To: design team
Subject: kick-off, axial compensation unit for robot wrists

A firm that rents out robot cells wants a unit between the robot's flange and the gripper that gives way along the wrist's axis and can be locked by air. Its customers program in a hurry, and grippers meet parts higher than planned. Each cell changes hands every few weeks, and the gripper is bolted on and off each time. We plan 800 units a year.

**Load and motion**
- 8 mm of stroke.
- 5 kg payload, its centre 60 mm beyond the tool face, swung sideways at 2 g.
- A 500 N push on the tool face must do no damage.
- At 6 bar it locks at either end, holds 300 N there (payload weight included), and changes ends within 0.25 s.
- Locked, it repeats within 0.05 mm.
- Unlocked, yielding at 20 mm/s, it adds no more than 60 N to the payload's weight.
- With the air off it returns to its extended end by itself, in any attitude.

**Room and mass**
- 60 mm at most between robot face and tool face.
- 80 x 70 mm outline; air fittings, hoses and free leads don't count.
- 0.7 kg at most.

**Connections**
- ISO 9409-1-50-4-M6 on both faces: 31.5 mm centring, four M6 on a 50 mm circle, 6 mm pin.
- Filtered air, 2.5 to 8 bar, through M5 fittings.
- Optional signals for both ends: 24 V, three-pin M8 plugs.

**Surroundings and service**
- Guarded cells, some beside machine tools with coolant splashes and fine chips.
- No loose mounting screws for a customer to lose.
- The firm renews worn air seals at its own bench with hand tools.

**Cost**
Aim for a works cost of 400 euros. Processes and suppliers are open.

# The design

**A long lever on a short unit**

The payload's weight is small. Its lever is what sizes the guides. At 2 g, 5 kg pulls sideways with 98 N, 60 mm beyond the tool face. If the guides' middle lies 32.5 mm behind that face, they see 98 N x 92.5 mm = 9.1 N m. All this has to fit in 60 mm of height, together with a cylinder and 8 mm of stroke.

One central ball guide in line with the cylinder is the simplest layout. Its cage alone would add about 22 mm to a stack that otherwise comes to 54 mm, and 76 mm is too tall. So the guides stand beside the cylinder, one in each corner at (±23.25, ±23.25), and share its height.

Plain bushes would be cheaper, but they need clearance. With 0.02 mm in a 26.5 mm bush, the payload's centre can swing 0.02 x 92.5 / 26.5 = 0.07 mm, over the 0.05 mm allowed. Setting the bushes further apart doesn't help, because each pillar is free along its own axis and tilts in its own bush. I therefore use preloaded balls: an 8 mm pillar, a bought brass cage with 132 balls of 2 mm, and a sleeve whose bore is 0.003 mm too small for them.

Each guide takes a quarter of the moment, 2.3 N m. I estimate 23 N and 4,200 MPa on the worst ball, where ISO 14728-2 allows 5,300 MPa. Aluminium would dent under that, so pillars and sleeves are 100Cr6, turned, hardened through and ground. The cage rolls half as far as the plate. It is 22.5 mm long, travels 4 mm and has 27 mm of room, so 0.25 mm stays free at each end.

**Force inside the screw circle**

Locked in, the cylinder pulls on the rod side and works against the springs. A 28 mm bore with a 10 mm rod gives 0.6 MPa x 537 mm² = 322 N, less 39 N of spring: 283 N, too little. A 32 mm bore with a 16 mm rod gives 362 N, and 323 N remains. The next common bore, 40 mm, would cut into the pockets for the robot's flange screws, which reach to 19.75 mm from the axis.

Four small cylinders could give the same force, with eight sliding seals where one cylinder has two. The cost aim settles that.

The piston is turned from stainless 420, since its rod stands in the gap, where coolant can get past the skirt. The rod is hardened and ground for its seal. A 15 mm pilot centres it in the tool plate. Rod and head have about 0.25 mm of air a side, so the guides steer and only the seals touch.

Both stops are metal, for the sake of repeatability. Extended, a 25 mm collar lands on the cylinder's floor. Retracted, the tool plate lands on the housing, and a push on the gripper goes straight into the body, past rod and balls.

A 0.7 mm nozzle in the floor of each port slows the landing. Port A leads straight to the room under the piston and retracts the plate. Port B reaches the room above it by a 1.5 mm drilling slanted at 54 degrees.

**Yielding with the air off**

A low-pressure air cushion would yield softly, but it fails when the air is off. So four steel springs push the plate out. With 0.7 mm wire, 7.1 mm mean diameter and 11 coils, each has 0.61 N/mm. Fitted at 22 mm from 30 mm free they give 19.5 N together, and 39 N when retracted. The seals are bought to a breakaway under 6 N and 4 N, so the springs still win at the extended end.

They don't win with the tool pointing up. To lift 5 kg and the moving parts against seal friction, they would need about 61 N at the extended end, and would push back harder further in. That breaks the 60 N limit on yielding. I keep the soft springs, because yielding gently is what the unit is for.

**Bodies, screws and signals**

Cover, housing and tool plate weigh about 0.36 kg in aluminium. In steel they would weigh about 1 kg, over the limit before anything else is added. I take 7075-T6 because the M6 threads of the tool plate are used at every change of customer. A hard anodised layer takes the wear.

A die casting would need the same boring and reaming, and 800 a year is a thin base for its die. All three are milled, which serves the cost aim.

The flange screws stay captive between cover and housing. A 4 mm key reaches them through the tool plate's M6 threads once the gripper is off. It measures 4.6 mm over its corners and the thread's core is about 5 mm. The 5 mm key of an ordinary M6 cap screw measures 5.8 mm and wouldn't pass, so these are low-head screws. Loose, their tips lie 2.5 mm under the robot face. Tight, they stand out 7 mm.

At 8 bar the air lifts the cover with 0.8 MPa x 1,075 mm² = 860 N. That is 215 N on each of four M5 screws, or 15 MPa.

For the end signals, a magnet in the piston would sit in magnetic steel, at least 18 mm from the switches. I put it on an aluminium post on the tool plate, 7.3 mm from them. Two bought 4 mm switches sit in C-slots, for which the housing stands 4 mm out on one side. Hoses and leads all end on the fixed housing, so none crosses the joint.

**Putting it together, and taking the seals out**

1. Dowels, nozzles and rod seal go into the housing, then the piston with its seal, from the cover side. The skirt is glued on from below.
2. The tool plate gets its pillars, magnet post and springs, and comes up from below onto the rod's pilot. Its pin hole is reamed again first, because the pillar pressed in beside it closes it slightly.
3. Each sleeve goes down over its pillar with the cage. The rod screw goes in while a pin spanner holds the piston.
4. One stroke lines the sleeves up, and then they are bonded.
5. Flange screws, O-ring, cover, switches, label and dust plug follow.

For new seals, the cover comes off, a clamp holds the plate against its springs, and the rod screw comes out. The piston then lifts out and the guides stay as they are.

**Against the brief**

- Stroke 8 mm: met.
- 5 kg at 60 mm and 2 g: to be tested; the ball pressure is an estimate. A gripper that puts the centre at 100 mm brings 13 N m at 2 g, over the rating.
- 500 N push: met on the axis. Locked in at 8 bar, the air adds 483 N, and the plate rests on more than 2,000 mm², under 0.5 MPa. Locked out, the rod's end takes the push at about 4 MPa, and 7075-T6 yields at about 500 MPa. More than 18 mm off the axis, the push puts over 9 N m on the guides when locked out; the worst ball must be worked out for that before release.
- 300 N held at 6 bar: met, about 320 N locked in after the moving parts' own weight, and about 500 N locked out.
- Change of ends in 0.25 s: to be tested; I estimate 0.1 s out and 0.2 s in.
- Repeatability 0.05 mm: to be tested.
- Yielding within 60 N: to be tested. Springs 39 N, seals up to 10 N, moving parts 2 N and nozzles about 2 N make 53 N. At 50 mm/s the nozzles add about 13 N and the limit is exceeded.
- Return without air: missed with the tool pointing up, where 5 kg sinks the plate. Down or level, the springs have at least 9 N over the seals, to be tested. Before release the buyer must say which need gives way: may the plate stay sunk when it points up without air, or may yielding add 95 N (springs 61 N, their rise over the stroke 20 N, the rest 14 N)? The stiffer springs would also need a 12 mm rod, so that 0.6 MPa x 691 mm² - 81 N - 2 N = 332 N still hold the plate locked in. The model has the soft springs and the 16 mm rod.
- Height: met, 54 mm between the faces. The 3 mm boss goes into the robot's flange.
- Outline: met, 71.4 x 66 mm over the switches' lead sleeves and the skirt, without air fittings. The skirt stands out 1.5 mm from the housing, where 3.5 mm a side are free; its hanging wall is 1 mm thick, and 5 mm under the switches.
- Mass: met, about 0.6 kg with switches and skirt.
- Both ISO faces, M5 air up to 8 bar, M8 plugs: met.
- End signals: to be tested. The magnet's reverse field at the far switch may come close to its 1.5 mT threshold.
- Splashes and chips: to be tested. Without a cover the gap and the pillars' holes would lie open, and the guides have only grease and a 0.25 mm gap against dirt. A bellows would need folded height where the plate lands, so a soft rubber skirt is glued round the housing. It hangs 11 mm down over the 8 mm gap, so 3 mm still cover the plate's side when extended. Retracted, it ends 1 mm short of the tool face. It stays 0.5 mm clear of the plate. With the tool pointing up, that slit opens upward and can take in coolant, and each switch slot still opens 0.9 mm wide behind the skirt. It has to be tested with coolant and chips, in that attitude too, and any rubbing counts against the springs and against the 7 N left for yielding. The pillars and springs stand in the same gap and aren't stainless; if they rust in that test, their steel must change. The skirt gives way to a finger, so the gap can still pinch and the unit stays behind the guard. Hands still reach it at each gripper change, so the manual must call for a stop circuit that vents both ports when the guard opens. With the tool pointing up, venting lets 5 kg close the gap, so the wrist must be turned down first.
- No loose mounting screws: met on the robot's side; the gripper brings its own four. Those may be loose, so the tool side stays open until the buyer says whether the grippers can hold them captive.
- Seals renewed with hand tools: to be tested at a bench.
- 400 euros: not costed; parts and assembly have to be priced at 800 a year before release. Milling without dies, one cylinder with two sliding seals, and bought cages and switches serve it. The skirt's rubber mould counts against it.

design.py (build123d, millimetres) builds the pieces and their assembly, and ends with product, the parts list, where each made piece names the folder of its shop programs. Its other words: bodies: what moves as one, the first standing still; joins: how the copies of a body hold; joints: a tree, each at 0 in the pose drawn; stops: copies that meet at the end of a range; couples: gears, screws, belts and cables; springs: their two ends; cables: drawn only; order: each copy with the way it comes from, and how far; show: about six seconds of the product at work; stands: false if it is held, hung or bolted down; mounted: what a wall, door or bench holds; comes_out: pulls right out; hosted: borne by the machine named in part_of; part_of: the larger machine; carries: the load of its use; yearly: how many are made in a year; spec: the ratings, loads, sizes and flows of such a product; drives: what moves each axis; tools: tool points with their payload.

FILE: design.py
"""Axial compensation unit, size 50: a sprung, air-lockable tool plate between a robot's flange and its gripper."""

import math

from build123d import *


# Outline and heights
WIDTH = 63
CORNER_R = 7
LEDGE = 4  # the housing stands out on +x, for the switch slots
PLATE_H = 12
STROKE = 8  # also the gap at rest; its skirt is soft and it can still pinch, so the unit works inside the cell's guard
HOUSING_H = 25
COVER_H = 9
EDGE = 0.5  # chamfer on outer edges
SEAM = 0.2  # chamfer on each side of the cover's seam
LEAD_IN = 0.3  # chamfer at the mouths of seats and pockets
ANODISE = 0.03  # hard layer; half of it grows outward, so a diameter changes by this much
HOUSING_Z = PLATE_H + STROKE
COVER_Z = HOUSING_Z + HOUSING_H
TOP_Z = COVER_Z + COVER_H

# Robot face and tool face: ISO 9409-1-50-4-M6
FLANGE_PCD = 50
FLANGE_THREAD = 6
FLANGE_HOLE = 6.6
BOSS_D = 31.5  # h7 on the cover, H7 in the tool plate
BOSS_FIT = 0.015  # off the finished boss, which puts it in the middle of h7
BOSS_CUT = BOSS_D - BOSS_FIT - ANODISE  # as milled, with room for the layer
BOSS_H = 3
FLANGE_PIN_D = 6  # H7
FLANGE_PIN_ANGLE = 45
FLANGE_PIN_DEPTH = 7  # in the tool plate; this hole is sized last, after the pillar beside it is pressed in
RECESS_DEPTH = 6  # the standard's depth

# Low-head screws, DIN 7984 M6: their 4 mm key passes through the tool plate's M6 threads
LOW_HEAD_D = 10
LOW_HEAD_H = 4
LOW_HEAD_KEY = 4
FLANGE_SCREW_L = 16
FLANGE_TIP_DROP = 2.5  # a loose flange screw's tip lies this far under the robot face
HEAD_POCKET_D = 10.5
HEAD_POCKET_DEPTH = FLANGE_TIP_DROP + FLANGE_SCREW_L + LOW_HEAD_H - COVER_H
KEY_HOLE_D = 6

# Cover screws, ISO 14581 M5 x 16, and cover dowels, ISO 8734 3 x 10
COVER_SCREW_AT = (24.5, 9)
COVER_THREAD = 5
COVER_SCREW_L = 16
COVER_HEAD_D = 9.3
COVER_HEAD_H = 2.7
TORX_D = 4.5  # T25, ISO 10664
TORX_ROOT_D = 3.2
TORX_FLUTE_R = 0.85
TORX_LOBE_R = 0.25
TORX_DEPTH = 1.8
COVER_HOLE = 5.5
SINK_D = 10.5
SINK_DEPTH = 1  # the 90 degree countersink starts this far down
COVER_TAP_DEPTH = 10
COVER_DRILL_DEPTH = 12.5
DOWEL_AT = (10, 25)
DOWEL_D = 3
DOWEL_L = 10
DOWEL_IN = 6  # pressed this far into the housing, and trapped between two blind holes
DOWEL_GRIP = 0.01  # the housing's holes are reamed undersize; with the m6 pin, 0.015 tight
DOWEL_SLIP = 0.03  # the cover's holes are reamed oversize, so that it lifts off by hand
DOWEL_SPARE = 1

# Cylinder: 482 N out and 362 N in at 6 bar
BORE_D = 32  # H8
BORE_FIT = 0.01  # the anodised bore is this far over, and is honed to Ra 0.4 and 32.02
BORE_CUT = BORE_D + BORE_FIT + ANODISE  # as bored, with room for the layer
FLOOR = 6.5
MOUTH_D = 33  # relief that takes the seal, 32.4 as it sits, clear past the air drilling
MOUTH_DEPTH = 3.4  # the honed bore runs on past the seal's groove when the plate is locked in
SEAL_LEAD = 30  # degrees, on edges that a seal passes
SEAL_SLOPE = math.tan(math.radians(SEAL_LEAD))

# Piston: a pilot centres it on the guides. Pilot, pillar and sleeve errors and the rated moment move it 0.11 at most, so only its seals touch the housing
RUNNING_GAP = 0.25  # a side, round rod and head
ROD_D = 16
ROD_HOLE = ROD_D + 2 * RUNNING_GAP
ROD_SEAT_D = 15  # H7, bored in one clamping with the pillars' seats
ROD_SEAT = 2
PILOT_D = ROD_SEAT_D - 0.015  # g6; it also leads the rod through its seal
ROD_LEAD = (ROD_D - PILOT_D) / 2 / SEAL_SLOPE
ROD_SCREW_L = 12  # ISO 10642 M6
ROD_HEAD = (13.44, 4)  # across, key
ROD_SINK_D = 13.7  # sinks the head under the floor of the centring recess
ROD_TAP_DEPTH = 11.5
ROD_DRILL_DEPTH = 14.5
ROD_L = HOUSING_Z + FLOOR - (PLATE_H - ROD_SEAT)
ROOT_R = 0.5  # inside corners of the hardened piston
RELIEF_W = 1.2  # grinding relief
RELIEF_D = ROD_D - 2 * ROOT_R
COLLAR_D = 25  # lands on the floor of the bore, outside the rod seal's seat
COLLAR_H = 1.5
PISTON_D = BORE_D - 2 * RUNNING_GAP
PISTON_H = 6.5
PISTON_LAND = 1.3  # under the seal
SPANNER_D = 4  # pin spanner holes
SPANNER_SPAN = 16
SPANNER_DEPTH = 3

# Sliding seals: thin lips that bend, and that the air presses home. Greased, the two break away under 10 N together, half the springs' preload
SEAL_SQUEEZE = 0.1  # at the lip, and again at the still side: 5 % of the piston seal's section, 6 % of the rod seal's
PISTON_SEAL_H = 3
PISTON_SEAL_WEB = 0.9
PISTON_GROOVE_D = 24
PISTON_GROOVE_W = 3.3
ROD_SEAL_D = 22  # H8 seat, open to the cylinder; the seal's rubber-covered steel case is pressed straight in
ROD_SEAL_H = 3.5
ROD_SEAL_WEB = 0.6  # thickness of its case and lips
ROD_SEAL_DEPTH = 5

# Cover O-ring, 34 x 1.5: it lies in a recess round the cylinder's mouth, against the wall that the air pushes it to
ORING_ID = 34
ORING_CORD = 1.5
ORING_SEAT_D = ORING_ID + 2 * ORING_CORD
ORING_SEAT_DEPTH = 1.15

# Air ports, M5 x 0.8: A retracts, B extends
PORT_THREAD = 5
PORT_Y = 10
PORT_A_Z = 8
PORT_B_Z = 16
PORT_TAP_DEPTH = 6
PORT_DEPTH = 8.5
PASSAGE_A_L = 22  # from the side face; the nozzle's core hole runs on into the cylinder
PASSAGE_B_D = 1.5
PASSAGE_B_START = 13  # from the side face
PASSAGE_B_L = 12
PASSAGE_SLOPE = 54  # degrees, from behind port B's nozzle up to the bore's mouth
PLUG_L = 4
PLUG_KEY = 1.5

# A nozzle in the floor of each port sets the speed: with 5 kg at 6 bar the plate goes from lock to lock in 0.1 s out and 0.2 s in, and lands with under 0.1 J
NOZZLE_BORE = 0.7  # vented, the two add 2 N to a plate that yields at 20 mm/s
NOZZLE_THREAD = 3
NOZZLE_L = 3
NOZZLE_HEAD = (3.9, 2, 2)  # across, high, key; it passes through the port's thread
NOZZLE_TAP_DEPTH = 4  # from the port's floor
NOZZLE_DRILL_DEPTH = 5.5

# Ball guides, greased. Unlocked, they are rated for a tilting moment of 9 N m, the payload at 2 g: 23 N and 4200 MPa on the worst ball, where ISO 14728-2 allows 5300
PAYLOAD_ARM = 60  # from the tool face to the payload's centre
GUIDE_AT = (23.25, 23.25)
GUIDE_ROOM_D = 8.3  # the pillars rise into these holes of the cover
PILLAR_D = 8
PILLAR_L = 42.5
PILLAR_SEAT_D = 7  # H7
PILLAR_SEAT = 10
PILLAR_FOOT_D = PILLAR_SEAT_D + 0.03  # u6, pressed down to the seat's floor
PILLAR_VENT_D = 3.4  # lets the air out of the seat, and a drift in
PILLAR_HOLE = PILLAR_D + 2 * RUNNING_GAP  # in the housing; the grease closes this gap
TAPER_L = 1  # the tapers that find a seat or lead into the balls
TAPER_DROP = 0.25  # a side
BALL_D = 2
BALL_ROWS = 11
BALLS_A_ROW = 12
BALL_PITCH = 2
BALL_STAGGER = 13.6  # degrees from row to row
CAGE_L = 22.5
CAGE_PLAY = 0.2  # a side
BALL_PRELOAD = 0.003  # on the diameter: each pillar and sleeve is gauged, and the pair gets a cage from balls graded in steps of 0.001
SLEEVE_BORE = PILLAR_D + 2 * BALL_D - BALL_PRELOAD
SLEEVE_SEAT_D = 14  # H7
SLEEVE_SEAT_DEPTH = 24
SLEEVE_D = SLEEVE_SEAT_D - 0.05  # room for the retaining compound, and for the sleeve to follow its pillar
SLEEVE_L = 26.5
SLEEVE_ROOM_D = 14.5  # the sleeves end in these pockets of the cover
SLEEVE_ROOM_DEPTH = 3  # leaves the robot's pin 6 mm of its hole
CAGE_SPARE = (SLEEVE_SEAT_DEPTH + SLEEVE_ROOM_DEPTH - CAGE_L - STROKE / 2) / 2  # at each end of its travel, so no stop loads it

# Springs: together 20 N extended and 40 N retracted
SPRING_AT = (25.5, 9)
SPRING_POCKET_D = 8.5
SPRING_D = 7.8
SPRING_WIRE = 0.7
SPRING_COILS = 11
SPRING_FREE = 30
SPRING_IN_PLATE = 10
SPRING_IN_HOUSING = 4
SPRING_FITTED = SPRING_IN_PLATE + STROKE + SPRING_IN_HOUSING

# End position sensing: 4 mm round switches in C-slots, a magnet on a post of the tool plate
POST_AT = (27, -11)
POST_D = 6.5
POST_HOLE_D = 7
POST_HOLE_DEPTH = 19
POST_SEAT_D = 6  # H7
POST_SEAT = 6.5
POST_FOOT_D = POST_SEAT_D - 0.02  # a slip fit; the screw draws the foot's end onto the seat's floor
POST_FOOT_L = POST_SEAT + 1
POST_THREAD = 3
POST_TAP_DEPTH = 7
POST_DRILL_DEPTH = 9
POST_SCREW_L = 8
POST_HEAD = (5.5, 3, 2.5)  # ISO 4762 M3: across, high, key
POST_SCREW_HOLE = 3.4
POST_HEAD_ROOM = 6.5
POST_SCREW_Z = 3.3  # its head bears here
MAGNET_D = 3  # small enough that its reverse field leaves the switch at the other end off
MAGNET_H = 3
MAGNET_SEAT_D = 3.1
MAGNET_Z = HOUSING_Z + (HOUSING_H - STROKE) / 2  # its middle, when extended
POST_L = MAGNET_Z + MAGNET_H / 2 - (PLATE_H - POST_SEAT)
SLOT_D = 4.2
SLOT_NECK = 3.2
SLOT_X = WIDTH / 2 + LEDGE - 2.3
SLOT_PITCH = 7
SWITCH_D = 4
SWITCH_L = 22
SWITCH_RIB = 2.9
SWITCH_BACK = 1.5  # its flat clears the cover and the tool plate
SWITCH_FRONT = 2.1
SWITCH_SENSE = 7.5  # tip to sensing point
SWITCH_SCREW_Z = 14
SWITCH_THREAD = 2
SWITCH_SCREW_L = 4
SWITCH_SCREW_KEY = 0.9
SWITCH_EXIT_D = 2.8
SWITCH_EXIT_Z = 20
SWITCH_EXIT_X = 5
CABLE_D = 2.1

# The leads' plugs: M8 x 1, three pins, IEC 61076-2-104
M8_THREAD = 8
M8_PLUG_D = 9
M8_TAIL_L = 8
M8_GRIP_L = 12
M8_RING_L = 6  # the knurl, and the thread before it
M8_FLUTES = 16
M8_FLUTE_R = 0.4
M8_CUP_D = 5.6
M8_PIN_D = 1
M8_PIN_L = 5
M8_PIN_R = 1.7

# Label
LABEL_L = 43
LABEL_H = 11
LABEL_RECESS = 0.4
LABEL_T = 0.25
LABEL_PLAY = 0.2

# Skirt: soft rubber, glued round the housing's lower edge, covers the gap over the whole stroke
SKIRT_T = 1.5
SKIRT_GRIP = 2.3  # up the housing's sides; ends under the lower switch lead
SKIRT_LAP = 3  # over the plate's side when extended; retracted, the skirt ends 1 mm short of the tool face
SKIRT_GAP = 0.5  # a side, so that it doesn't rub on the plate
SKIRT_DROP = STROKE + SKIRT_LAP

PITCH = {2: 0.4, 3: 0.5, 5: 0.8, 6: 1}  # ISO metric coarse
UP = (Align.CENTER, Align.CENTER, Align.MIN)
DOWN = (Align.CENTER, Align.CENTER, Align.MAX)


def around(point, count=4):
    """The point, and its copies turned evenly about the unit's axis."""
    return [tuple(Vector(*point).rotate(Axis.Z, 360 * k / count))[:2] for k in range(count)]


FLANGE_HOLES = around((FLANGE_PCD / 2, 0))
FLANGE_PINS = around(Vector(FLANGE_PCD / 2, 0).rotate(Axis.Z, FLANGE_PIN_ANGLE), 2)
COVER_SCREWS = around(COVER_SCREW_AT)
DOWELS = around(DOWEL_AT, 2)
GUIDES = around(GUIDE_AT)
SPRINGS = around(SPRING_AT)
SLOTS = [(SLOT_X, POST_AT[1] + side * SLOT_PITCH / 2) for side in (1, -1)]
PORT_A = Vector(-WIDTH / 2, -PORT_Y, PORT_A_Z)
PORT_B = Vector(-WIDTH / 2, PORT_Y, PORT_B_Z)
PORTS = [PORT_A, PORT_B]
NOZZLE_CORE = NOZZLE_THREAD - PITCH[NOZZLE_THREAD]
PASSAGE_END = PORT_B + Vector(PASSAGE_B_START, 0, 0)
PASSAGE_WAY = (Vector(-PASSAGE_END.X, -PASSAGE_END.Y, 0).normalized() + Vector(0, 0, math.tan(math.radians(PASSAGE_SLOPE)))).normalized()


def seat(d, depth, lead_in=LEAD_IN):
    """A flat-bottomed hole with a chamfered mouth, at each of the current locations."""
    Hole(d / 2, depth)
    Cone(d / 2, d / 2 + lead_in, lead_in, align=DOWN, mode=Mode.SUBTRACT)


def tapped(d, depth, drill_depth):
    """A blind metric thread and its core hole, at each of the current locations."""
    seat(d, depth, SEAM)
    Hole((d - PITCH[d]) / 2, drill_depth)


def from_below(points, z=0):
    """Places for holes that are drilled upward."""
    return [Location((x, y, z), (180, 0, 0)) for x, y in points]


def in_ports(depth=0):
    """Places for holes that are drilled into the two ports, that far from the side face."""
    return [Plane(port + Vector(depth, 0, 0), z_dir=(-1, 0, 0)).location for port in PORTS]


def foot(d, length):
    """The tapered end by which a pillar or the magnet post stands in the tool plate."""
    Cone(d / 2 - TAPER_DROP, d / 2, TAPER_L, align=UP)
    with Locations((0, 0, TAPER_L)):
        Cylinder(d / 2, length - TAPER_L, align=UP)


def rims(part, z):
    """The outer edges of the flat face at that height."""
    return part.faces().filter_by(Plane.XY).filter_by_position(Axis.Z, z - 0.01, z + 0.01).sort_by(SortBy.AREA)[-1].outer_wire().edges()


def make_cover():
    with BuildPart() as cover:
        with BuildSketch():
            RectangleRounded(WIDTH, WIDTH, CORNER_R)
        extrude(amount=COVER_H)
        chamfer(rims(cover, COVER_H), EDGE)
        chamfer(rims(cover, 0), SEAM)
        with Locations((0, 0, COVER_H)):
            Cylinder(BOSS_CUT / 2, BOSS_H, align=UP)
        chamfer(rims(cover, COVER_H + BOSS_H), EDGE)
        with Locations(Plane.XY.offset(COVER_H)):
            with Locations(*GUIDES):
                Hole(GUIDE_ROOM_D / 2)
            with Locations(*FLANGE_HOLES):
                Hole(FLANGE_HOLE / 2)
            with Locations(*FLANGE_PINS):
                seat(FLANGE_PIN_D, COVER_H, SEAM)
            with Locations(*COVER_SCREWS):
                Hole(SINK_D / 2, SINK_DEPTH)
        with Locations(Plane.XY.offset(COVER_H - SINK_DEPTH)), Locations(*COVER_SCREWS):
            CounterSinkHole(COVER_HOLE / 2, SINK_D / 2, COVER_H, 90)
        with Locations(*from_below(GUIDES)):
            seat(SLEEVE_ROOM_D, SLEEVE_ROOM_DEPTH)
        with Locations(*from_below(DOWELS)):
            seat(DOWEL_D + DOWEL_SLIP, DOWEL_L - DOWEL_IN + DOWEL_SPARE)
    return cover.part


def make_housing():
    with BuildPart() as housing:
        with BuildSketch(), Locations((LEDGE / 2, 0)):
            RectangleRounded(WIDTH + LEDGE, WIDTH, CORNER_R)
        extrude(amount=HOUSING_H)
        chamfer(rims(housing, HOUSING_H), SEAM)
        chamfer(rims(housing, 0), EDGE)
        with Locations(Plane.XY.offset(HOUSING_H)):
            seat(ORING_SEAT_D, ORING_SEAT_DEPTH, SEAM)
            Hole(BORE_CUT / 2, HOUSING_H - FLOOR)
            with Locations((0, 0, -ORING_SEAT_DEPTH)):
                seat(MOUTH_D, MOUTH_DEPTH - ORING_SEAT_DEPTH)
            with Locations((0, 0, -MOUTH_DEPTH)):
                Cone(BORE_CUT / 2, MOUTH_D / 2, (MOUTH_D - BORE_CUT) / 2 / SEAL_SLOPE, align=DOWN, mode=Mode.SUBTRACT)
            with Locations(*GUIDES):
                seat(SLEEVE_SEAT_D, SLEEVE_SEAT_DEPTH)
            with Locations(*FLANGE_HOLES):
                seat(HEAD_POCKET_D, HEAD_POCKET_DEPTH)
                Hole(KEY_HOLE_D / 2)
            with Locations(*COVER_SCREWS):
                tapped(COVER_THREAD, COVER_TAP_DEPTH, COVER_DRILL_DEPTH)
            with Locations(*DOWELS):
                seat(DOWEL_D - DOWEL_GRIP, DOWEL_IN + DOWEL_SPARE)
        with Locations(*from_below([(0, 0)])):
            seat(ROD_HOLE, FLOOR)
        with Locations((0, 0, FLOOR)):
            seat(ROD_SEAL_D, ROD_SEAL_DEPTH)
        with Locations(*from_below(GUIDES)):
            seat(PILLAR_HOLE, HOUSING_H - SLEEVE_SEAT_DEPTH)
        with Locations(*from_below(SPRINGS)):
            seat(SPRING_POCKET_D, SPRING_IN_HOUSING)
        with Locations(*from_below([POST_AT])):
            seat(POST_HOLE_D, POST_HOLE_DEPTH)
        with Locations(*in_ports()):
            tapped(PORT_THREAD, PORT_TAP_DEPTH, PORT_DEPTH)
        with Locations(*in_ports(PORT_DEPTH)):
            Hole(NOZZLE_THREAD / 2, NOZZLE_TAP_DEPTH)
            Hole(NOZZLE_CORE / 2, NOZZLE_DRILL_DEPTH)
        with Locations(Plane(PORT_A, z_dir=(1, 0, 0))):  # to the room under the piston
            Cylinder(NOZZLE_CORE / 2, PASSAGE_A_L, align=UP, mode=Mode.SUBTRACT)
        with Locations(Plane(PASSAGE_END, z_dir=PASSAGE_WAY)):  # to the room over the piston
            Cylinder(PASSAGE_B_D / 2, PASSAGE_B_L, align=UP, mode=Mode.SUBTRACT)
        with BuildSketch(), Locations(*SLOTS):  # C-slots for 4 mm switches
            Circle(SLOT_D / 2)
            Rectangle(LEDGE, SLOT_NECK, align=(Align.MIN, Align.CENTER))
        extrude(amount=HOUSING_H, mode=Mode.SUBTRACT)
        with BuildSketch(Plane.XZ.offset(WIDTH / 2)), Locations((0, HOUSING_H / 2)):
            SlotOverall(LABEL_L, LABEL_H)
        extrude(amount=-LABEL_RECESS, mode=Mode.SUBTRACT)
    return housing.part


def make_tool_plate():
    with BuildPart() as plate:
        with BuildSketch():
            RectangleRounded(WIDTH, WIDTH, CORNER_R)
        extrude(amount=PLATE_H)
        chamfer(rims(plate, 0) + rims(plate, PLATE_H), EDGE)
        with Locations(Plane.XY.offset(PLATE_H)):
            seat(ROD_SEAT_D, ROD_SEAT)
            with Locations(*GUIDES):
                seat(PILLAR_SEAT_D, PILLAR_SEAT)
                Hole(PILLAR_VENT_D / 2)
            with Locations(POST_AT):
                seat(POST_SEAT_D, POST_SEAT)
            with Locations(*SPRINGS):
                seat(SPRING_POCKET_D, SPRING_IN_PLATE)
            with Locations(*FLANGE_HOLES):
                seat(FLANGE_THREAD, PLATE_H, SEAM)
        with Locations(*from_below(FLANGE_HOLES)):
            seat(FLANGE_THREAD, PLATE_H, SEAM)
        with Locations(*from_below([(0, 0)])):
            seat(BOSS_D, RECESS_DEPTH, EDGE)
        with Locations(*from_below([(0, 0)], RECESS_DEPTH)):
            CounterSinkHole(FLANGE_HOLE / 2, ROD_SINK_D / 2, PLATE_H, 90)
        with Locations(*from_below([POST_AT])):
            CounterBoreHole(POST_SCREW_HOLE / 2, POST_HEAD_ROOM / 2, POST_SCREW_Z, PLATE_H)
        with Locations(*from_below(FLANGE_PINS[:1])):
            seat(FLANGE_PIN_D, FLANGE_PIN_DEPTH)
    return plate.part


def make_piston():
    head, top = ROD_L + COLLAR_H, ROD_L + COLLAR_H + PISTON_H
    with BuildPart() as piston:
        with BuildSketch(Plane.XZ) as section:
            Polygon((0, 0), (PILOT_D / 2, 0), (PILOT_D / 2, ROD_SEAT), (ROD_D / 2, ROD_SEAT + ROD_LEAD), (ROD_D / 2, ROD_L), (COLLAR_D / 2, ROD_L), (COLLAR_D / 2, head),
                    (PISTON_D / 2, head), (PISTON_D / 2, top), (0, top), align=None)
            chamfer(section.vertices().group_by(Axis.X)[-1], EDGE)
            chamfer(section.vertices().sort_by_distance((PILOT_D / 2, 0))[0], LEAD_IN)
            fillet(section.vertices().sort_by_distance((COLLAR_D / 2, head))[0], ROOT_R)
            with Locations((RELIEF_D / 2, ROD_L)):
                RectangleRounded(BORE_D, RELIEF_W, ROOT_R, align=(Align.MIN, Align.MAX), mode=Mode.SUBTRACT)
            with Locations((PISTON_GROOVE_D / 2, head + PISTON_LAND)):
                RectangleRounded(BORE_D, PISTON_GROOVE_W, ROOT_R, align=(Align.MIN, Align.MIN), mode=Mode.SUBTRACT)
        revolve(axis=Axis.Z)
        with Locations(*from_below([(0, 0)])):
            tapped(FLANGE_THREAD, ROD_TAP_DEPTH, ROD_DRILL_DEPTH)
        with Locations((0, 0, top)), GridLocations(SPANNER_SPAN, 0, 2, 1):
            Hole(SPANNER_D / 2, SPANNER_DEPTH)
    return piston.part


def make_guide_pillar():
    with BuildPart() as pillar:
        foot(PILLAR_FOOT_D, PILLAR_SEAT)
        with Locations((0, 0, PILLAR_SEAT)):
            Cone(PILLAR_FOOT_D / 2, PILLAR_D / 2, TAPER_L, align=UP)
        with Locations((0, 0, PILLAR_SEAT + TAPER_L)):
            Cylinder(PILLAR_D / 2, PILLAR_L - PILLAR_SEAT - 2 * TAPER_L, align=UP)
        with Locations((0, 0, PILLAR_L)):
            Cone(PILLAR_D / 2, PILLAR_D / 2 - TAPER_DROP, TAPER_L, align=DOWN)
    return pillar.part


def make_guide_sleeve():
    with BuildPart() as sleeve:
        with BuildSketch():
            Circle(SLEEVE_D / 2)
            Circle(SLEEVE_BORE / 2, mode=Mode.SUBTRACT)
        extrude(amount=SLEEVE_L)
        chamfer(sleeve.edges().filter_by(GeomType.CIRCLE), LEAD_IN)
    return sleeve.part


def make_magnet_post():
    with BuildPart() as post:
        foot(POST_FOOT_D, POST_FOOT_L)
        with Locations((0, 0, POST_FOOT_L)):
            Cylinder(POST_D / 2, POST_L - POST_FOOT_L, align=UP)
        chamfer(rims(post, POST_L), LEAD_IN)
        with Locations(*from_below([(0, 0)])):
            tapped(POST_THREAD, POST_TAP_DEPTH, POST_DRILL_DEPTH)
        with Locations((0, 0, POST_L)):
            seat(MAGNET_SEAT_D, MAGNET_H, SEAM)
    return post.part


def make_spring():
    with BuildPart() as spring:
        with BuildSketch():
            Circle(SPRING_D / 2)
            Circle(SPRING_D / 2 - SPRING_WIRE, mode=Mode.SUBTRACT)
        extrude(amount=SPRING_FITTED)
    return spring.part


def make_label():
    with BuildPart() as label:
        with BuildSketch():
            SlotOverall(LABEL_L - 2 * LABEL_PLAY, LABEL_H - 2 * LABEL_PLAY)
        extrude(amount=LABEL_T)
    return label.part


def make_skirt():
    with BuildPart() as skirt:
        with BuildSketch():  # round the gap and the tool plate, and under the housing's ledge
            with Locations((LEDGE / 2, 0)):
                RectangleRounded(WIDTH + LEDGE + 2 * SKIRT_T, WIDTH + 2 * SKIRT_T, CORNER_R + SKIRT_T)
            RectangleRounded(WIDTH + 2 * SKIRT_GAP, WIDTH + 2 * SKIRT_GAP, CORNER_R + SKIRT_GAP, mode=Mode.SUBTRACT)
        extrude(amount=SKIRT_DROP)
        with BuildSketch(Plane.XY.offset(SKIRT_DROP)), Locations((LEDGE / 2, 0)):  # round the housing
            RectangleRounded(WIDTH + LEDGE + 2 * SKIRT_T, WIDTH + 2 * SKIRT_T, CORNER_R + SKIRT_T)
            RectangleRounded(WIDTH + LEDGE, WIDTH, CORNER_R, mode=Mode.SUBTRACT)
        extrude(amount=SKIRT_GRIP)
    return skirt.part


def make_ball_cage():
    with BuildPart() as cage:
        with BuildSketch():
            Circle(SLEEVE_BORE / 2 - CAGE_PLAY)
            Circle(PILLAR_D / 2 + CAGE_PLAY, mode=Mode.SUBTRACT)
        extrude(amount=CAGE_L)
        for row in range(BALL_ROWS):  # each ball has a track of its own
            with Locations((0, 0, CAGE_L / 2 + (row - (BALL_ROWS - 1) / 2) * BALL_PITCH)):
                with PolarLocations((PILLAR_D + SLEEVE_BORE) / 4, BALLS_A_ROW, (row + 0.5) * BALL_STAGGER):
                    Sphere(BALL_D / 2, rotation=(0, 0, 90))
    return cage.part


def make_piston_seal():
    inner, outer = PISTON_GROOVE_D / 2 - SEAL_SQUEEZE + PISTON_SEAL_WEB / 2, BORE_D / 2 + SEAL_SQUEEZE - PISTON_SEAL_WEB / 2
    quarter, fold = (outer - inner) / 4, (PISTON_SEAL_H - PISTON_SEAL_WEB) / 2
    with BuildPart() as seal:
        with BuildSketch(Plane.XZ):  # Z-section: a rounded lip on a folded, springy web
            with BuildLine():
                Polyline((inner, 0), (inner + quarter, fold), (outer - quarter, -fold), (outer, 0))
                offset(amount=PISTON_SEAL_WEB / 2)
            make_face()
        revolve(axis=Axis.Z)
    return seal.part


def make_rod_seal():
    lip, wiper, case = ROD_D / 2 - SEAL_SQUEEZE, (ROD_D - SEAL_SQUEEZE) / 2, ROD_SEAL_D / 2 + SEAL_SQUEEZE
    web, waist = ROD_SEAL_WEB, ROD_SEAL_H / 2
    heel = ROD_D / 2 + web
    with BuildPart() as seal:
        with BuildSketch(Plane.XZ) as section:  # the case, a sealing lip toward the pressure, and a wiper lip toward the gap
            Polygon((heel + web, 0), (case, 0), (case, ROD_SEAL_H), (case - web, ROD_SEAL_H), (case - web, waist), (heel + web, waist),
                    (lip + web / 2, ROD_SEAL_H), (lip, ROD_SEAL_H - web), (heel, waist), (wiper, web), (wiper + web / 2, web / 2), (heel + web, waist - web), align=None)
            chamfer(section.vertices().sort_by_distance((case, 0))[0], LEAD_IN)
        revolve(axis=Axis.Z)
    return seal.part


def make_cover_o_ring():
    with BuildPart() as ring:
        Torus((ORING_ID + ORING_CORD) / 2, ORING_CORD / 2)
    return ring.part


def socket_screw(d, length, head_d, head_h, key):
    with BuildPart() as screw:
        Cylinder(head_d / 2, head_h, align=UP)
        Cylinder(d / 2, length, align=DOWN)
        chamfer(rims(screw, head_h) + rims(screw, -length), d / 10)
        with BuildSketch(Plane.XY.offset(head_h)):
            RegularPolygon(key / 2, 6, major_radius=False)
        extrude(amount=-0.6 * head_h, mode=Mode.SUBTRACT)
    return screw.part


def set_screw(d, length, key):
    with BuildPart() as screw:
        Cylinder(d / 2, length, align=DOWN)
        chamfer(rims(screw, -length), LEAD_IN)
        with BuildSketch():
            RegularPolygon(key / 2, 6, major_radius=False)
        extrude(amount=-0.4 * length, mode=Mode.SUBTRACT)
    return screw.part


def make_flange_screw():
    return socket_screw(FLANGE_THREAD, FLANGE_SCREW_L, LOW_HEAD_D, LOW_HEAD_H, LOW_HEAD_KEY)


def make_rod_screw():
    across, key = ROD_HEAD
    cone = (across - FLANGE_THREAD) / 2
    with BuildPart() as screw:
        Cylinder(FLANGE_THREAD / 2, ROD_SCREW_L, align=DOWN)
        chamfer(rims(screw, -ROD_SCREW_L), EDGE)
        Cone(FLANGE_THREAD / 2, across / 2, cone, align=DOWN)
        with BuildSketch():
            RegularPolygon(key / 2, 6, major_radius=False)
        extrude(amount=-0.7 * cone, mode=Mode.SUBTRACT)
    return screw.part


def make_post_screw():
    return socket_screw(POST_THREAD, POST_SCREW_L, *POST_HEAD)


def make_nozzle():
    with BuildPart() as nozzle:
        add(socket_screw(NOZZLE_THREAD, NOZZLE_L, *NOZZLE_HEAD))
        Hole(NOZZLE_BORE / 2)
    return nozzle.part


def make_cover_screw():
    cone = (COVER_HEAD_D - COVER_THREAD) / 2
    with BuildPart() as screw:
        Cylinder(COVER_THREAD / 2, COVER_SCREW_L, align=DOWN)
        chamfer(rims(screw, -COVER_SCREW_L), EDGE)
        Cylinder(COVER_HEAD_D / 2, COVER_HEAD_H - cone, align=DOWN)
        with Locations((0, 0, -COVER_HEAD_H)):
            Cone(COVER_THREAD / 2, COVER_HEAD_D / 2, cone, align=UP)
        with BuildSketch() as socket:
            Circle(TORX_D / 2)
            with PolarLocations(TORX_ROOT_D / 2 + TORX_FLUTE_R, 6):
                Circle(TORX_FLUTE_R, mode=Mode.SUBTRACT)
            fillet(socket.vertices(), TORX_LOBE_R)
        extrude(amount=-TORX_DEPTH, mode=Mode.SUBTRACT)
    return screw.part


def make_dowel():
    with BuildPart() as dowel:
        Cylinder(DOWEL_D / 2, DOWEL_L, align=UP)
        chamfer(dowel.edges().filter_by(GeomType.CIRCLE), LEAD_IN)
    return dowel.part


def make_magnet():
    with BuildPart() as magnet:
        Cylinder(MAGNET_D / 2, MAGNET_H, align=UP)
        chamfer(magnet.edges().filter_by(GeomType.CIRCLE), SEAM)
    return magnet.part


def make_dust_plug():
    return set_screw(PORT_THREAD, PLUG_L, PLUG_KEY)


def make_magnetic_switch():
    with BuildPart() as switch:
        with BuildSketch():
            Circle(SWITCH_D / 2)
            Rectangle(SWITCH_FRONT, SWITCH_RIB, align=(Align.MIN, Align.CENTER))
            split(bisect_by=Plane.YZ.offset(-SWITCH_BACK))
        extrude(amount=SWITCH_L)
        with BuildSketch(Plane.YZ), Locations((0, SWITCH_EXIT_Z)):  # the lead's sleeve
            Circle(SWITCH_EXIT_D / 2)
        extrude(amount=SWITCH_EXIT_X)
        with Locations(Plane.YZ), Locations((0, SWITCH_SCREW_Z)):
            Hole(SWITCH_THREAD / 2)
    return switch.part


def make_switch_screw():
    return set_screw(SWITCH_THREAD, SWITCH_SCREW_L, SWITCH_SCREW_KEY)


def make_switch_plug():
    ring = M8_TAIL_L + M8_GRIP_L
    with BuildPart() as plug:  # the lead enters at z = 0
        Cone(CABLE_D, M8_THREAD / 2, M8_TAIL_L, align=UP)
        with Locations((0, 0, M8_TAIL_L)):
            Cylinder(M8_PLUG_D / 2, M8_GRIP_L, align=UP)
        with BuildSketch(Plane.XY.offset(ring)):
            Circle(M8_PLUG_D / 2)
            with PolarLocations(M8_PLUG_D / 2, M8_FLUTES):
                Circle(M8_FLUTE_R, mode=Mode.SUBTRACT)
        extrude(amount=M8_RING_L)
        with Locations((0, 0, ring + M8_RING_L)):
            Cylinder(M8_THREAD / 2, M8_RING_L, align=UP)
            Cylinder(M8_CUP_D / 2, M8_RING_L, align=UP, mode=Mode.SUBTRACT)
            with PolarLocations(M8_PIN_R, 3, angular_range=270):  # the empty fourth place keys it
                Cylinder(M8_PIN_D / 2, M8_PIN_L, align=UP)
    return plug.part


# Places in the assembly
PILLAR_Z = PLATE_H - PILLAR_SEAT
PISTON_Z = PLATE_H - ROD_SEAT
ROD_SCREW_Z = RECESS_DEPTH + (ROD_SINK_D - ROD_HEAD[0]) / 2
SLEEVE_Z = COVER_Z - SLEEVE_SEAT_DEPTH
SPRING_Z = PLATE_H - SPRING_IN_PLATE
COVER_SCREW_Z = TOP_Z - SINK_DEPTH - (SINK_D - COVER_THREAD) / 2 + COVER_HEAD_H
SWITCH_X = SLOT_X + math.sqrt(SLOT_D**2 - SLOT_NECK**2) / 2 - math.sqrt(SWITCH_D**2 - SLOT_NECK**2) / 2  # pushed against the slot's lips
SWITCH_SCREW_X = SLOT_X - math.sqrt(SLOT_D**2 - (SWITCH_THREAD - 2 * LEAD_IN) ** 2) / 2 + SWITCH_SCREW_L - SWITCH_X  # its tip on the slot's floor
SWITCHES = [Pos(SWITCH_X, SLOTS[0][1], MAGNET_Z - SWITCH_SENSE), Pos(SWITCH_X, SLOTS[1][1], MAGNET_Z + STROKE + SWITCH_SENSE) * Rot(180, 0, 0)]
LEAD_STARTS = [(place * Pos(SWITCH_EXIT_X, 0, SWITCH_EXIT_Z)).position for place in SWITCHES]
LEAD_BENDS = [(Vector(64, 7, 13), Vector(1, 5, -5)), (Vector(57, -4, 17), Vector(3, 6, -4))]  # place and heading; no bend is tighter than 5 d
LEAD_ENDS = [Vector(x, 28, M8_PLUG_D / 2) for x in (63, 52)]
PLUG_AT = PORT_A + Vector(0, 0, HOUSING_Z)
PLUG_TURNS = 360 * PLUG_L / PITCH[PORT_THREAD]  # degrees, until it is out

if __name__ == "__main__":
    pillar, sleeve, cage, spring = make_guide_pillar(), make_guide_sleeve(), make_ball_cage(), make_spring()
    cover_screw, flange_screw, dowel, nozzle = make_cover_screw(), make_flange_screw(), make_dowel(), make_nozzle()
    switch, switch_screw, switch_plug = make_magnetic_switch(), make_switch_screw(), make_switch_plug()
    assembly = Compound(children=[
        Pos(0, 0, HOUSING_Z) * make_housing(),  # Housing-1
        Pos(0, 0, COVER_Z) * make_cover(),  # Cover-1
        Pos(0, 0, 0) * make_tool_plate(),  # Tool plate-1
        Pos(0, 0, PISTON_Z) * make_piston(),  # Piston-1
        *[Pos(x, y, PILLAR_Z) * pillar for x, y in GUIDES],  # Guide pillar
        *[Pos(x, y, SLEEVE_Z) * sleeve for x, y in GUIDES],  # Guide sleeve
        *[Pos(x, y, SLEEVE_Z + CAGE_SPARE) * cage for x, y in GUIDES],  # Ball cage
        *[Pos(x, y, SPRING_Z) * spring for x, y in SPRINGS],  # Spring
        Pos(*POST_AT, PLATE_H - POST_SEAT) * make_magnet_post(),  # Magnet post-1
        Pos(*POST_AT, MAGNET_Z - MAGNET_H / 2) * make_magnet(),  # Magnet-1
        Pos(0, 0, HOUSING_Z + FLOOR + COLLAR_H + PISTON_LAND + PISTON_GROOVE_W / 2) * make_piston_seal(),  # Piston seal-1
        Pos(0, 0, HOUSING_Z + FLOOR - ROD_SEAL_DEPTH) * make_rod_seal(),  # Rod seal-1
        Pos(0, 0, COVER_Z - ORING_SEAT_DEPTH / 2) * make_cover_o_ring(),  # Cover O-ring-1
        *[Pos(x, y, COVER_SCREW_Z) * cover_screw for x, y in COVER_SCREWS],  # Cover screw
        *[place * flange_screw for place in from_below(FLANGE_HOLES, COVER_Z - HEAD_POCKET_DEPTH + LOW_HEAD_H)],  # Flange screw
        from_below([(0, 0)], ROD_SCREW_Z)[0] * make_rod_screw(),  # Rod screw-1
        from_below([POST_AT], POST_SCREW_Z)[0] * make_post_screw(),  # Post screw-1
        *[Pos(0, 0, HOUSING_Z) * place * nozzle for place in in_ports(PORT_DEPTH)],  # Nozzle
        *[Pos(x, y, COVER_Z - DOWEL_IN) * dowel for x, y in DOWELS],  # Dowel
        *[place * switch for place in SWITCHES],  # Magnetic switch
        *[place * Pos(SWITCH_SCREW_X, 0, SWITCH_SCREW_Z) * Rot(0, 90, 0) * switch_screw for place in SWITCHES],  # Switch screw
        *[Pos(end) * Rot(-90, 0, 0) * switch_plug for end in LEAD_ENDS],  # Switch plug
        Pos(0, LABEL_RECESS - WIDTH / 2, HOUSING_Z + HOUSING_H / 2) * Rot(90, 0, 0) * make_label(),  # Label-1
        Pos(0, 0, HOUSING_Z - SKIRT_DROP) * make_skirt(),  # Skirt-1
        Pos(PLUG_AT) * Rot(0, -90, 0) * make_dust_plug(),  # Dust plug-1
    ])


def copies(name, places):
    return [f"{name}-{k + 1}" for k in range(len(places))]


def thread(male, d, start, end):
    return {"male": male, "d": d, "pitch": PITCH[d], "from": list(start), "to": list(end)}


OLIVE = "#c2ae7a anodised aluminium"
ABOVE, BELOW = [0, 0, 1], [0, 0, -1]

product = {
    "name": "Axial compensation unit, size 50",
    "yearly": 800,
    "part_of": "robot wrist",
    "stands": False,
    "mounted": ["Cover-1"],
    "pieces": {
        "Housing": {"folder": "housing", "material": "aluminium 7075-T6", "finish": OLIVE},
        "Cover": {"folder": "cover", "material": "aluminium 7075-T6", "finish": OLIVE},
        "Tool plate": {"folder": "tool_plate", "material": "aluminium 7075-T6", "finish": OLIVE},
        "Piston": {"folder": "piston", "material": "stainless steel 420", "finish": "ground steel"},
        "Guide pillar": {"folder": "guide_pillar", "material": "bearing steel 100Cr6", "finish": "ground steel"},
        "Guide sleeve": {"folder": "guide_sleeve", "material": "bearing steel 100Cr6", "finish": "ground steel"},
        "Magnet post": {"folder": "magnet_post", "material": "aluminium 7075-T6", "finish": "aluminium"},
        "Spring": {"folder": "spring", "material": "spring steel", "finish": "blackened steel"},
        "Label": {"folder": "label", "material": "PC", "finish": "#4b5588 plastic"},
        "Skirt": {"folder": "skirt", "material": "rubber NBR", "finish": "black rubber"},
        "Ball cage": {"bought": "linear ball bearing cage 8 x 12 x 22.5, brass with 132 graded steel balls of 2, greased", "material": "brass", "finish": "brass", "grams": 10},
        "Magnet": {"bought": "MAGNET 3x3"},
        "Piston seal": {"bought": "pneumatic piston lip seal 32 x 24 x 3, Z-section, double-acting, low friction, breakaway under 6 N, NBR, 10 bar", "material": "rubber NBR", "finish": "black rubber", "grams": 1},
        "Rod seal": {"bought": "pneumatic rod lip seal with wiper 16 x 22 x 3.5, steel-cased, low friction, breakaway under 4 N, NBR, 10 bar", "material": "rubber NBR", "finish": "black rubber", "grams": 1},
        "Cover O-ring": {"bought": "ORING 34x1.5", "material": "rubber NBR"},
        "Cover screw": {"bought": "countersunk hexalobular socket screw ISO 14581 M5 x 16, A2, precoated with thread locker", "material": "stainless steel 304", "finish": "stainless steel", "grams": 2.8,
                        "threads": [thread(True, COVER_THREAD, (0, 0, -COVER_HEAD_H), (0, 0, -COVER_SCREW_L))]},
        "Flange screw": {"bought": "low head socket screw DIN 7984 M6 x 16, 10.9", "material": "steel", "finish": "zinc steel", "grams": 5, "hosted": True,
                         "threads": [thread(True, FLANGE_THREAD, (0, 0, 0), (0, 0, -FLANGE_SCREW_L))]},
        "Rod screw": {"bought": "ISO10642 M6x12"},
        "Post screw": {"bought": "ISO4762 M3x8"},
        "Nozzle": {"bought": "screw-in air restrictor nozzle M3 x 3, bore 0.7, brass, precoated with thread sealant", "material": "brass", "finish": "brass", "grams": 0.3,
                   "threads": [thread(True, NOZZLE_THREAD, (0, 0, 0), (0, 0, -NOZZLE_L))]},
        "Dowel": {"bought": "hardened dowel pin 3 m6 x 10, steel, ISO 8734", "material": "hardened steel, 60 HRC", "finish": "ground steel", "grams": 0.55},
        "Magnetic switch": {"bought": "magnetic switch sensor for 4 mm C-slot, side lead, PNP, sensitivity 1.5 to 3 mT, 10 to 30 V DC, 50 mA, IP67", "material": "PA6", "finish": "black plastic", "grams": 1,
                            "threads": [thread(False, SWITCH_THREAD, (SWITCH_FRONT, 0, SWITCH_SCREW_Z), (-SWITCH_BACK, 0, SWITCH_SCREW_Z))]},
        "Switch screw": {"bought": "ISO4026 M2x4"},
        "Switch plug": {"bought": "moulded cable plug M8 A, 3 pins, straight, 60 V, 3 A", "material": "TPU", "finish": "black plastic", "grams": 5},
        "Dust plug": {"bought": "threaded dust plug M5 x 4, polyethylene", "material": "HDPE", "finish": "#2f7fc8 plastic", "grams": 0.1,
                      "threads": [thread(True, PORT_THREAD, (0, 0, 0), (0, 0, -PLUG_L))]},
    },
    "bodies": {
        "housing": ["Housing-1"],
        "tool plate": ["Tool plate-1", "Piston-1", "Piston seal-1", "Rod screw-1", "Magnet post-1", "Magnet-1", "Post screw-1", *copies("Guide pillar", GUIDES)],
        **{f"cage {k}": [f"Ball cage-{k}"] for k, _ in enumerate(GUIDES, 1)},
        "dust plug": ["Dust plug-1"],
    },
    "joins": [
        *[[name, "Housing-1", "glue"] for name in copies("Guide sleeve", GUIDES)],
        *[[name, "Housing-1", "press"] for name in copies("Dowel", DOWELS)],
        *[[name, "Tool plate-1", "press"] for name in copies("Guide pillar", GUIDES)],
        ["Rod seal-1", "Housing-1", "press"],
        ["Magnet-1", "Magnet post-1", "glue"],
        ["Label-1", "Housing-1", "glue"],
        ["Skirt-1", "Housing-1", "glue"],
    ],
    "joints": [
        {"name": "stroke", "type": "slide", "on": "housing", "moves": "tool plate", "at": [0, 0, HOUSING_Z], "axis": ABOVE, "range": [0, STROKE]},
        *[{"name": f"cage {k}", "type": "slide", "on": "housing", "moves": f"cage {k}", "at": [x, y, SLEEVE_Z], "axis": ABOVE, "range": [0, STROKE / 2]} for k, (x, y) in enumerate(GUIDES, 1)],
        # Unscrewed before the air fitting goes into port A.
        {"name": "dust plug", "type": "screw", "on": "housing", "moves": "dust plug", "at": list(PLUG_AT), "axis": [-1, 0, 0], "pitch": PITCH[PORT_THREAD],
         "range": [0, PLUG_TURNS], "comes_out": True},
    ],
    "stops": [
        {"joint": "stroke", "at": 0, "between": ["Piston-1", "Housing-1"]},
        {"joint": "stroke", "at": STROKE, "between": ["Tool plate-1", "Housing-1"]},
    ],
    # The preloaded balls roll between pillar and sleeve, so each cage goes half as far as the plate
    "couples": [{"follows": f"cage {k}", "drive": "stroke", "ratio": 0.5, "between": [f"Ball cage-{k}", f"Guide pillar-{k}"], "friction": True} for k, _ in enumerate(GUIDES, 1)],
    "springs": [{"copy": f"Spring-{k}", "from": ["tool plate", [x, y, SPRING_Z]], "to": ["housing", [x, y, SPRING_Z + SPRING_FITTED]]} for k, (x, y) in enumerate(SPRINGS, 1)],
    # Rated: the pull at 6 bar. Peak: the pull at 8 bar, and the push at 6. Speed: the mean that the nozzles give.
    "drives": [{"joint": "stroke", "by": ["Housing-1", "Piston-1"], "rated": 360, "peak": 480, "speed": 80}],
    "tools": [{"on": "Tool plate-1", "at": [0, 0, 0], "payload_kg": 5}],
    # Air, 6 bar (2.5 to 8) from the cell's 5/3 valve: port B extends and locks out, port A retracts and locks in, both vented lets the plate yield on its springs.
    # The cell's stop circuit drops that valve. The unit has no motor, brake or board.
    # 24 V DC, 0.1 A, from the robot's wrist I/O, by one three-core lead (supply, 0 V, signal) and M8 plug to each switch:
    # switch 1 reports "extended" to the first input, switch 2 "retracted" to the second. Both sit on the housing, so no lead crosses the joint.
    "cables": [
        {"d": CABLE_D, "finish": "black rubber", "through": [["housing", list(start), [1, 0, 0]], ["housing", list(bend), list(heading.normalized())], ["housing", list(end), [0, 1, 0]]]}
        for start, (bend, heading), end in zip(LEAD_STARTS, LEAD_BENDS, LEAD_ENDS)
    ],
    "order": [
        {"put": ["Housing-1"]},
        {"put": copies("Dowel", DOWELS), "from": ABOVE, "travel": 30},
        {"put": copies("Nozzle", PORTS), "from": [-1, 0, 0], "travel": 20},
        {"put": ["Rod seal-1"], "from": ABOVE, "travel": 30},  # pressed down to the floor of its seat; lips and bore are greased
        {"group": "piston", "steps": [{"put": ["Piston-1"]}, {"put": ["Piston seal-1"], "from": ABOVE, "travel": 15}]},
        {"put": ["@piston"], "from": ABOVE, "travel": 40},
        {"put": ["Skirt-1"], "from": BELOW, "travel": 30},  # glued on before the plate is in the way
        {"group": "plate", "steps": [
            {"put": ["Tool plate-1"]},
            {"put": [*copies("Guide pillar", GUIDES), "Magnet post-1"], "from": ABOVE, "travel": 15},  # then the tool face's pin hole is reamed again to H7, gauged and blown out
            {"put": ["Post screw-1"], "from": BELOW, "travel": 15},  # with a drop of thread locker
            {"put": ["Magnet-1"], "from": ABOVE, "travel": 20},
            {"put": copies("Spring", SPRINGS), "from": ABOVE, "travel": 45},
        ]},
        {"put": ["@plate"], "from": BELOW, "travel": 40},  # onto the rod's pilot; the fixture holds it there against the springs
        # A stepped mandrel holds each greased cage 11 mm out of its sleeve. The balls bite at the pillar's tip, and roll the cage home while the sleeve goes down to its seat's floor.
        *[{"group": f"guide {k}", "steps": [{"put": [f"Guide sleeve-{k}"]}, {"put": [f"Ball cage-{k}"], "from": BELOW, "travel": 30}]} for k, _ in enumerate(GUIDES, 1)],
        *[{"put": [f"@guide {k}"], "from": ABOVE, "travel": 30} for k, _ in enumerate(GUIDES, 1)],
        # With thread locker, while a pin spanner holds the piston. One stroke lines the sleeves up; then retaining compound is wicked into the mouths of their seats, outside and below their rims.
        {"put": ["Rod screw-1"], "from": BELOW, "travel": 25},
        {"put": copies("Flange screw", FLANGE_HOLES), "from": ABOVE, "travel": 20},
        {"put": ["Cover O-ring-1"], "from": ABOVE, "travel": 10},
        {"put": ["Cover-1"], "from": ABOVE, "travel": 15},
        {"put": copies("Cover screw", COVER_SCREWS), "from": ABOVE, "travel": 25},
        {"put": copies("Magnetic switch", SLOTS), "from": ABOVE, "travel": 40},
        {"put": copies("Switch screw", SLOTS), "from": [1, 0, 0], "travel": 15},
        {"put": copies("Switch plug", SLOTS), "from": ABOVE, "travel": 20},
        {"put": ["Label-1"], "from": [0, -1, 0], "travel": 10},
        {"put": ["Dust plug-1"], "from": [-1, 0, 0], "travel": 10},
    ],
    "spec": {
        "grams": 610,
        "size": [None, None, TOP_Z + BOSS_H],
        "mates": [["Cover-1", "PCD 50"], ["Tool plate-1", "PCD 50"], ["Housing-1", "M5"]],
        "volts": 24,
        "work": [{"drive": "stroke", "by": "fluid", "out": "stroke", "travel": STROKE, "newtons": 300, "rated": 360}],
        "loads": [
            {"in": "Housing-1", "bar": 8},
            {"on": "Tool plate-1", "newtons": 500, "way": ABOVE, "at": [0, 0, RECESS_DEPTH]},
            {"on": "Tool plate-1", "newtons": 100, "way": [0, 1, 0], "at": [0, 0, -PAYLOAD_ARM]},  # 5 kg, swung sideways at 2 g
        ],
        "flows": [
            {"of": "air", "bar": 6, "in": list(PLUG_AT + Vector(1, 0, 0)), "out": [0, -(COLLAR_D + BORE_D) / 4, HOUSING_Z + FLOOR + COLLAR_H / 2], "open": {"dust plug": PLUG_TURNS}, "bore": NOZZLE_BORE},
            {"of": "air", "bar": 6, "in": list(PORT_B + Vector(1, 0, HOUSING_Z)), "out": [0, 0, COVER_Z - MOUTH_DEPTH], "bore": NOZZLE_BORE},
        ],
    },
    "carries": [{"on": ["Tool plate-1"], "newtons": 50}],
    "show": [
        {"move": {"stroke": 5}, "seconds": 1.3},  # vented: the gripper meets the part early, and the plate yields
        {"move": {"stroke": 0}, "seconds": 1.1},  # the robot withdraws, and the springs extend it
        {"move": {"stroke": STROKE}, "seconds": 0.7},  # air on A locks it in
        {"move": {"stroke": STROKE}, "seconds": 0.8},
        {"move": {"stroke": 0}, "seconds": 0.7},  # air on B locks it out
        {"move": {"stroke": STROKE}, "seconds": 0.7},
        {"move": {"stroke": 0}, "seconds": 0.7},
    ],
}
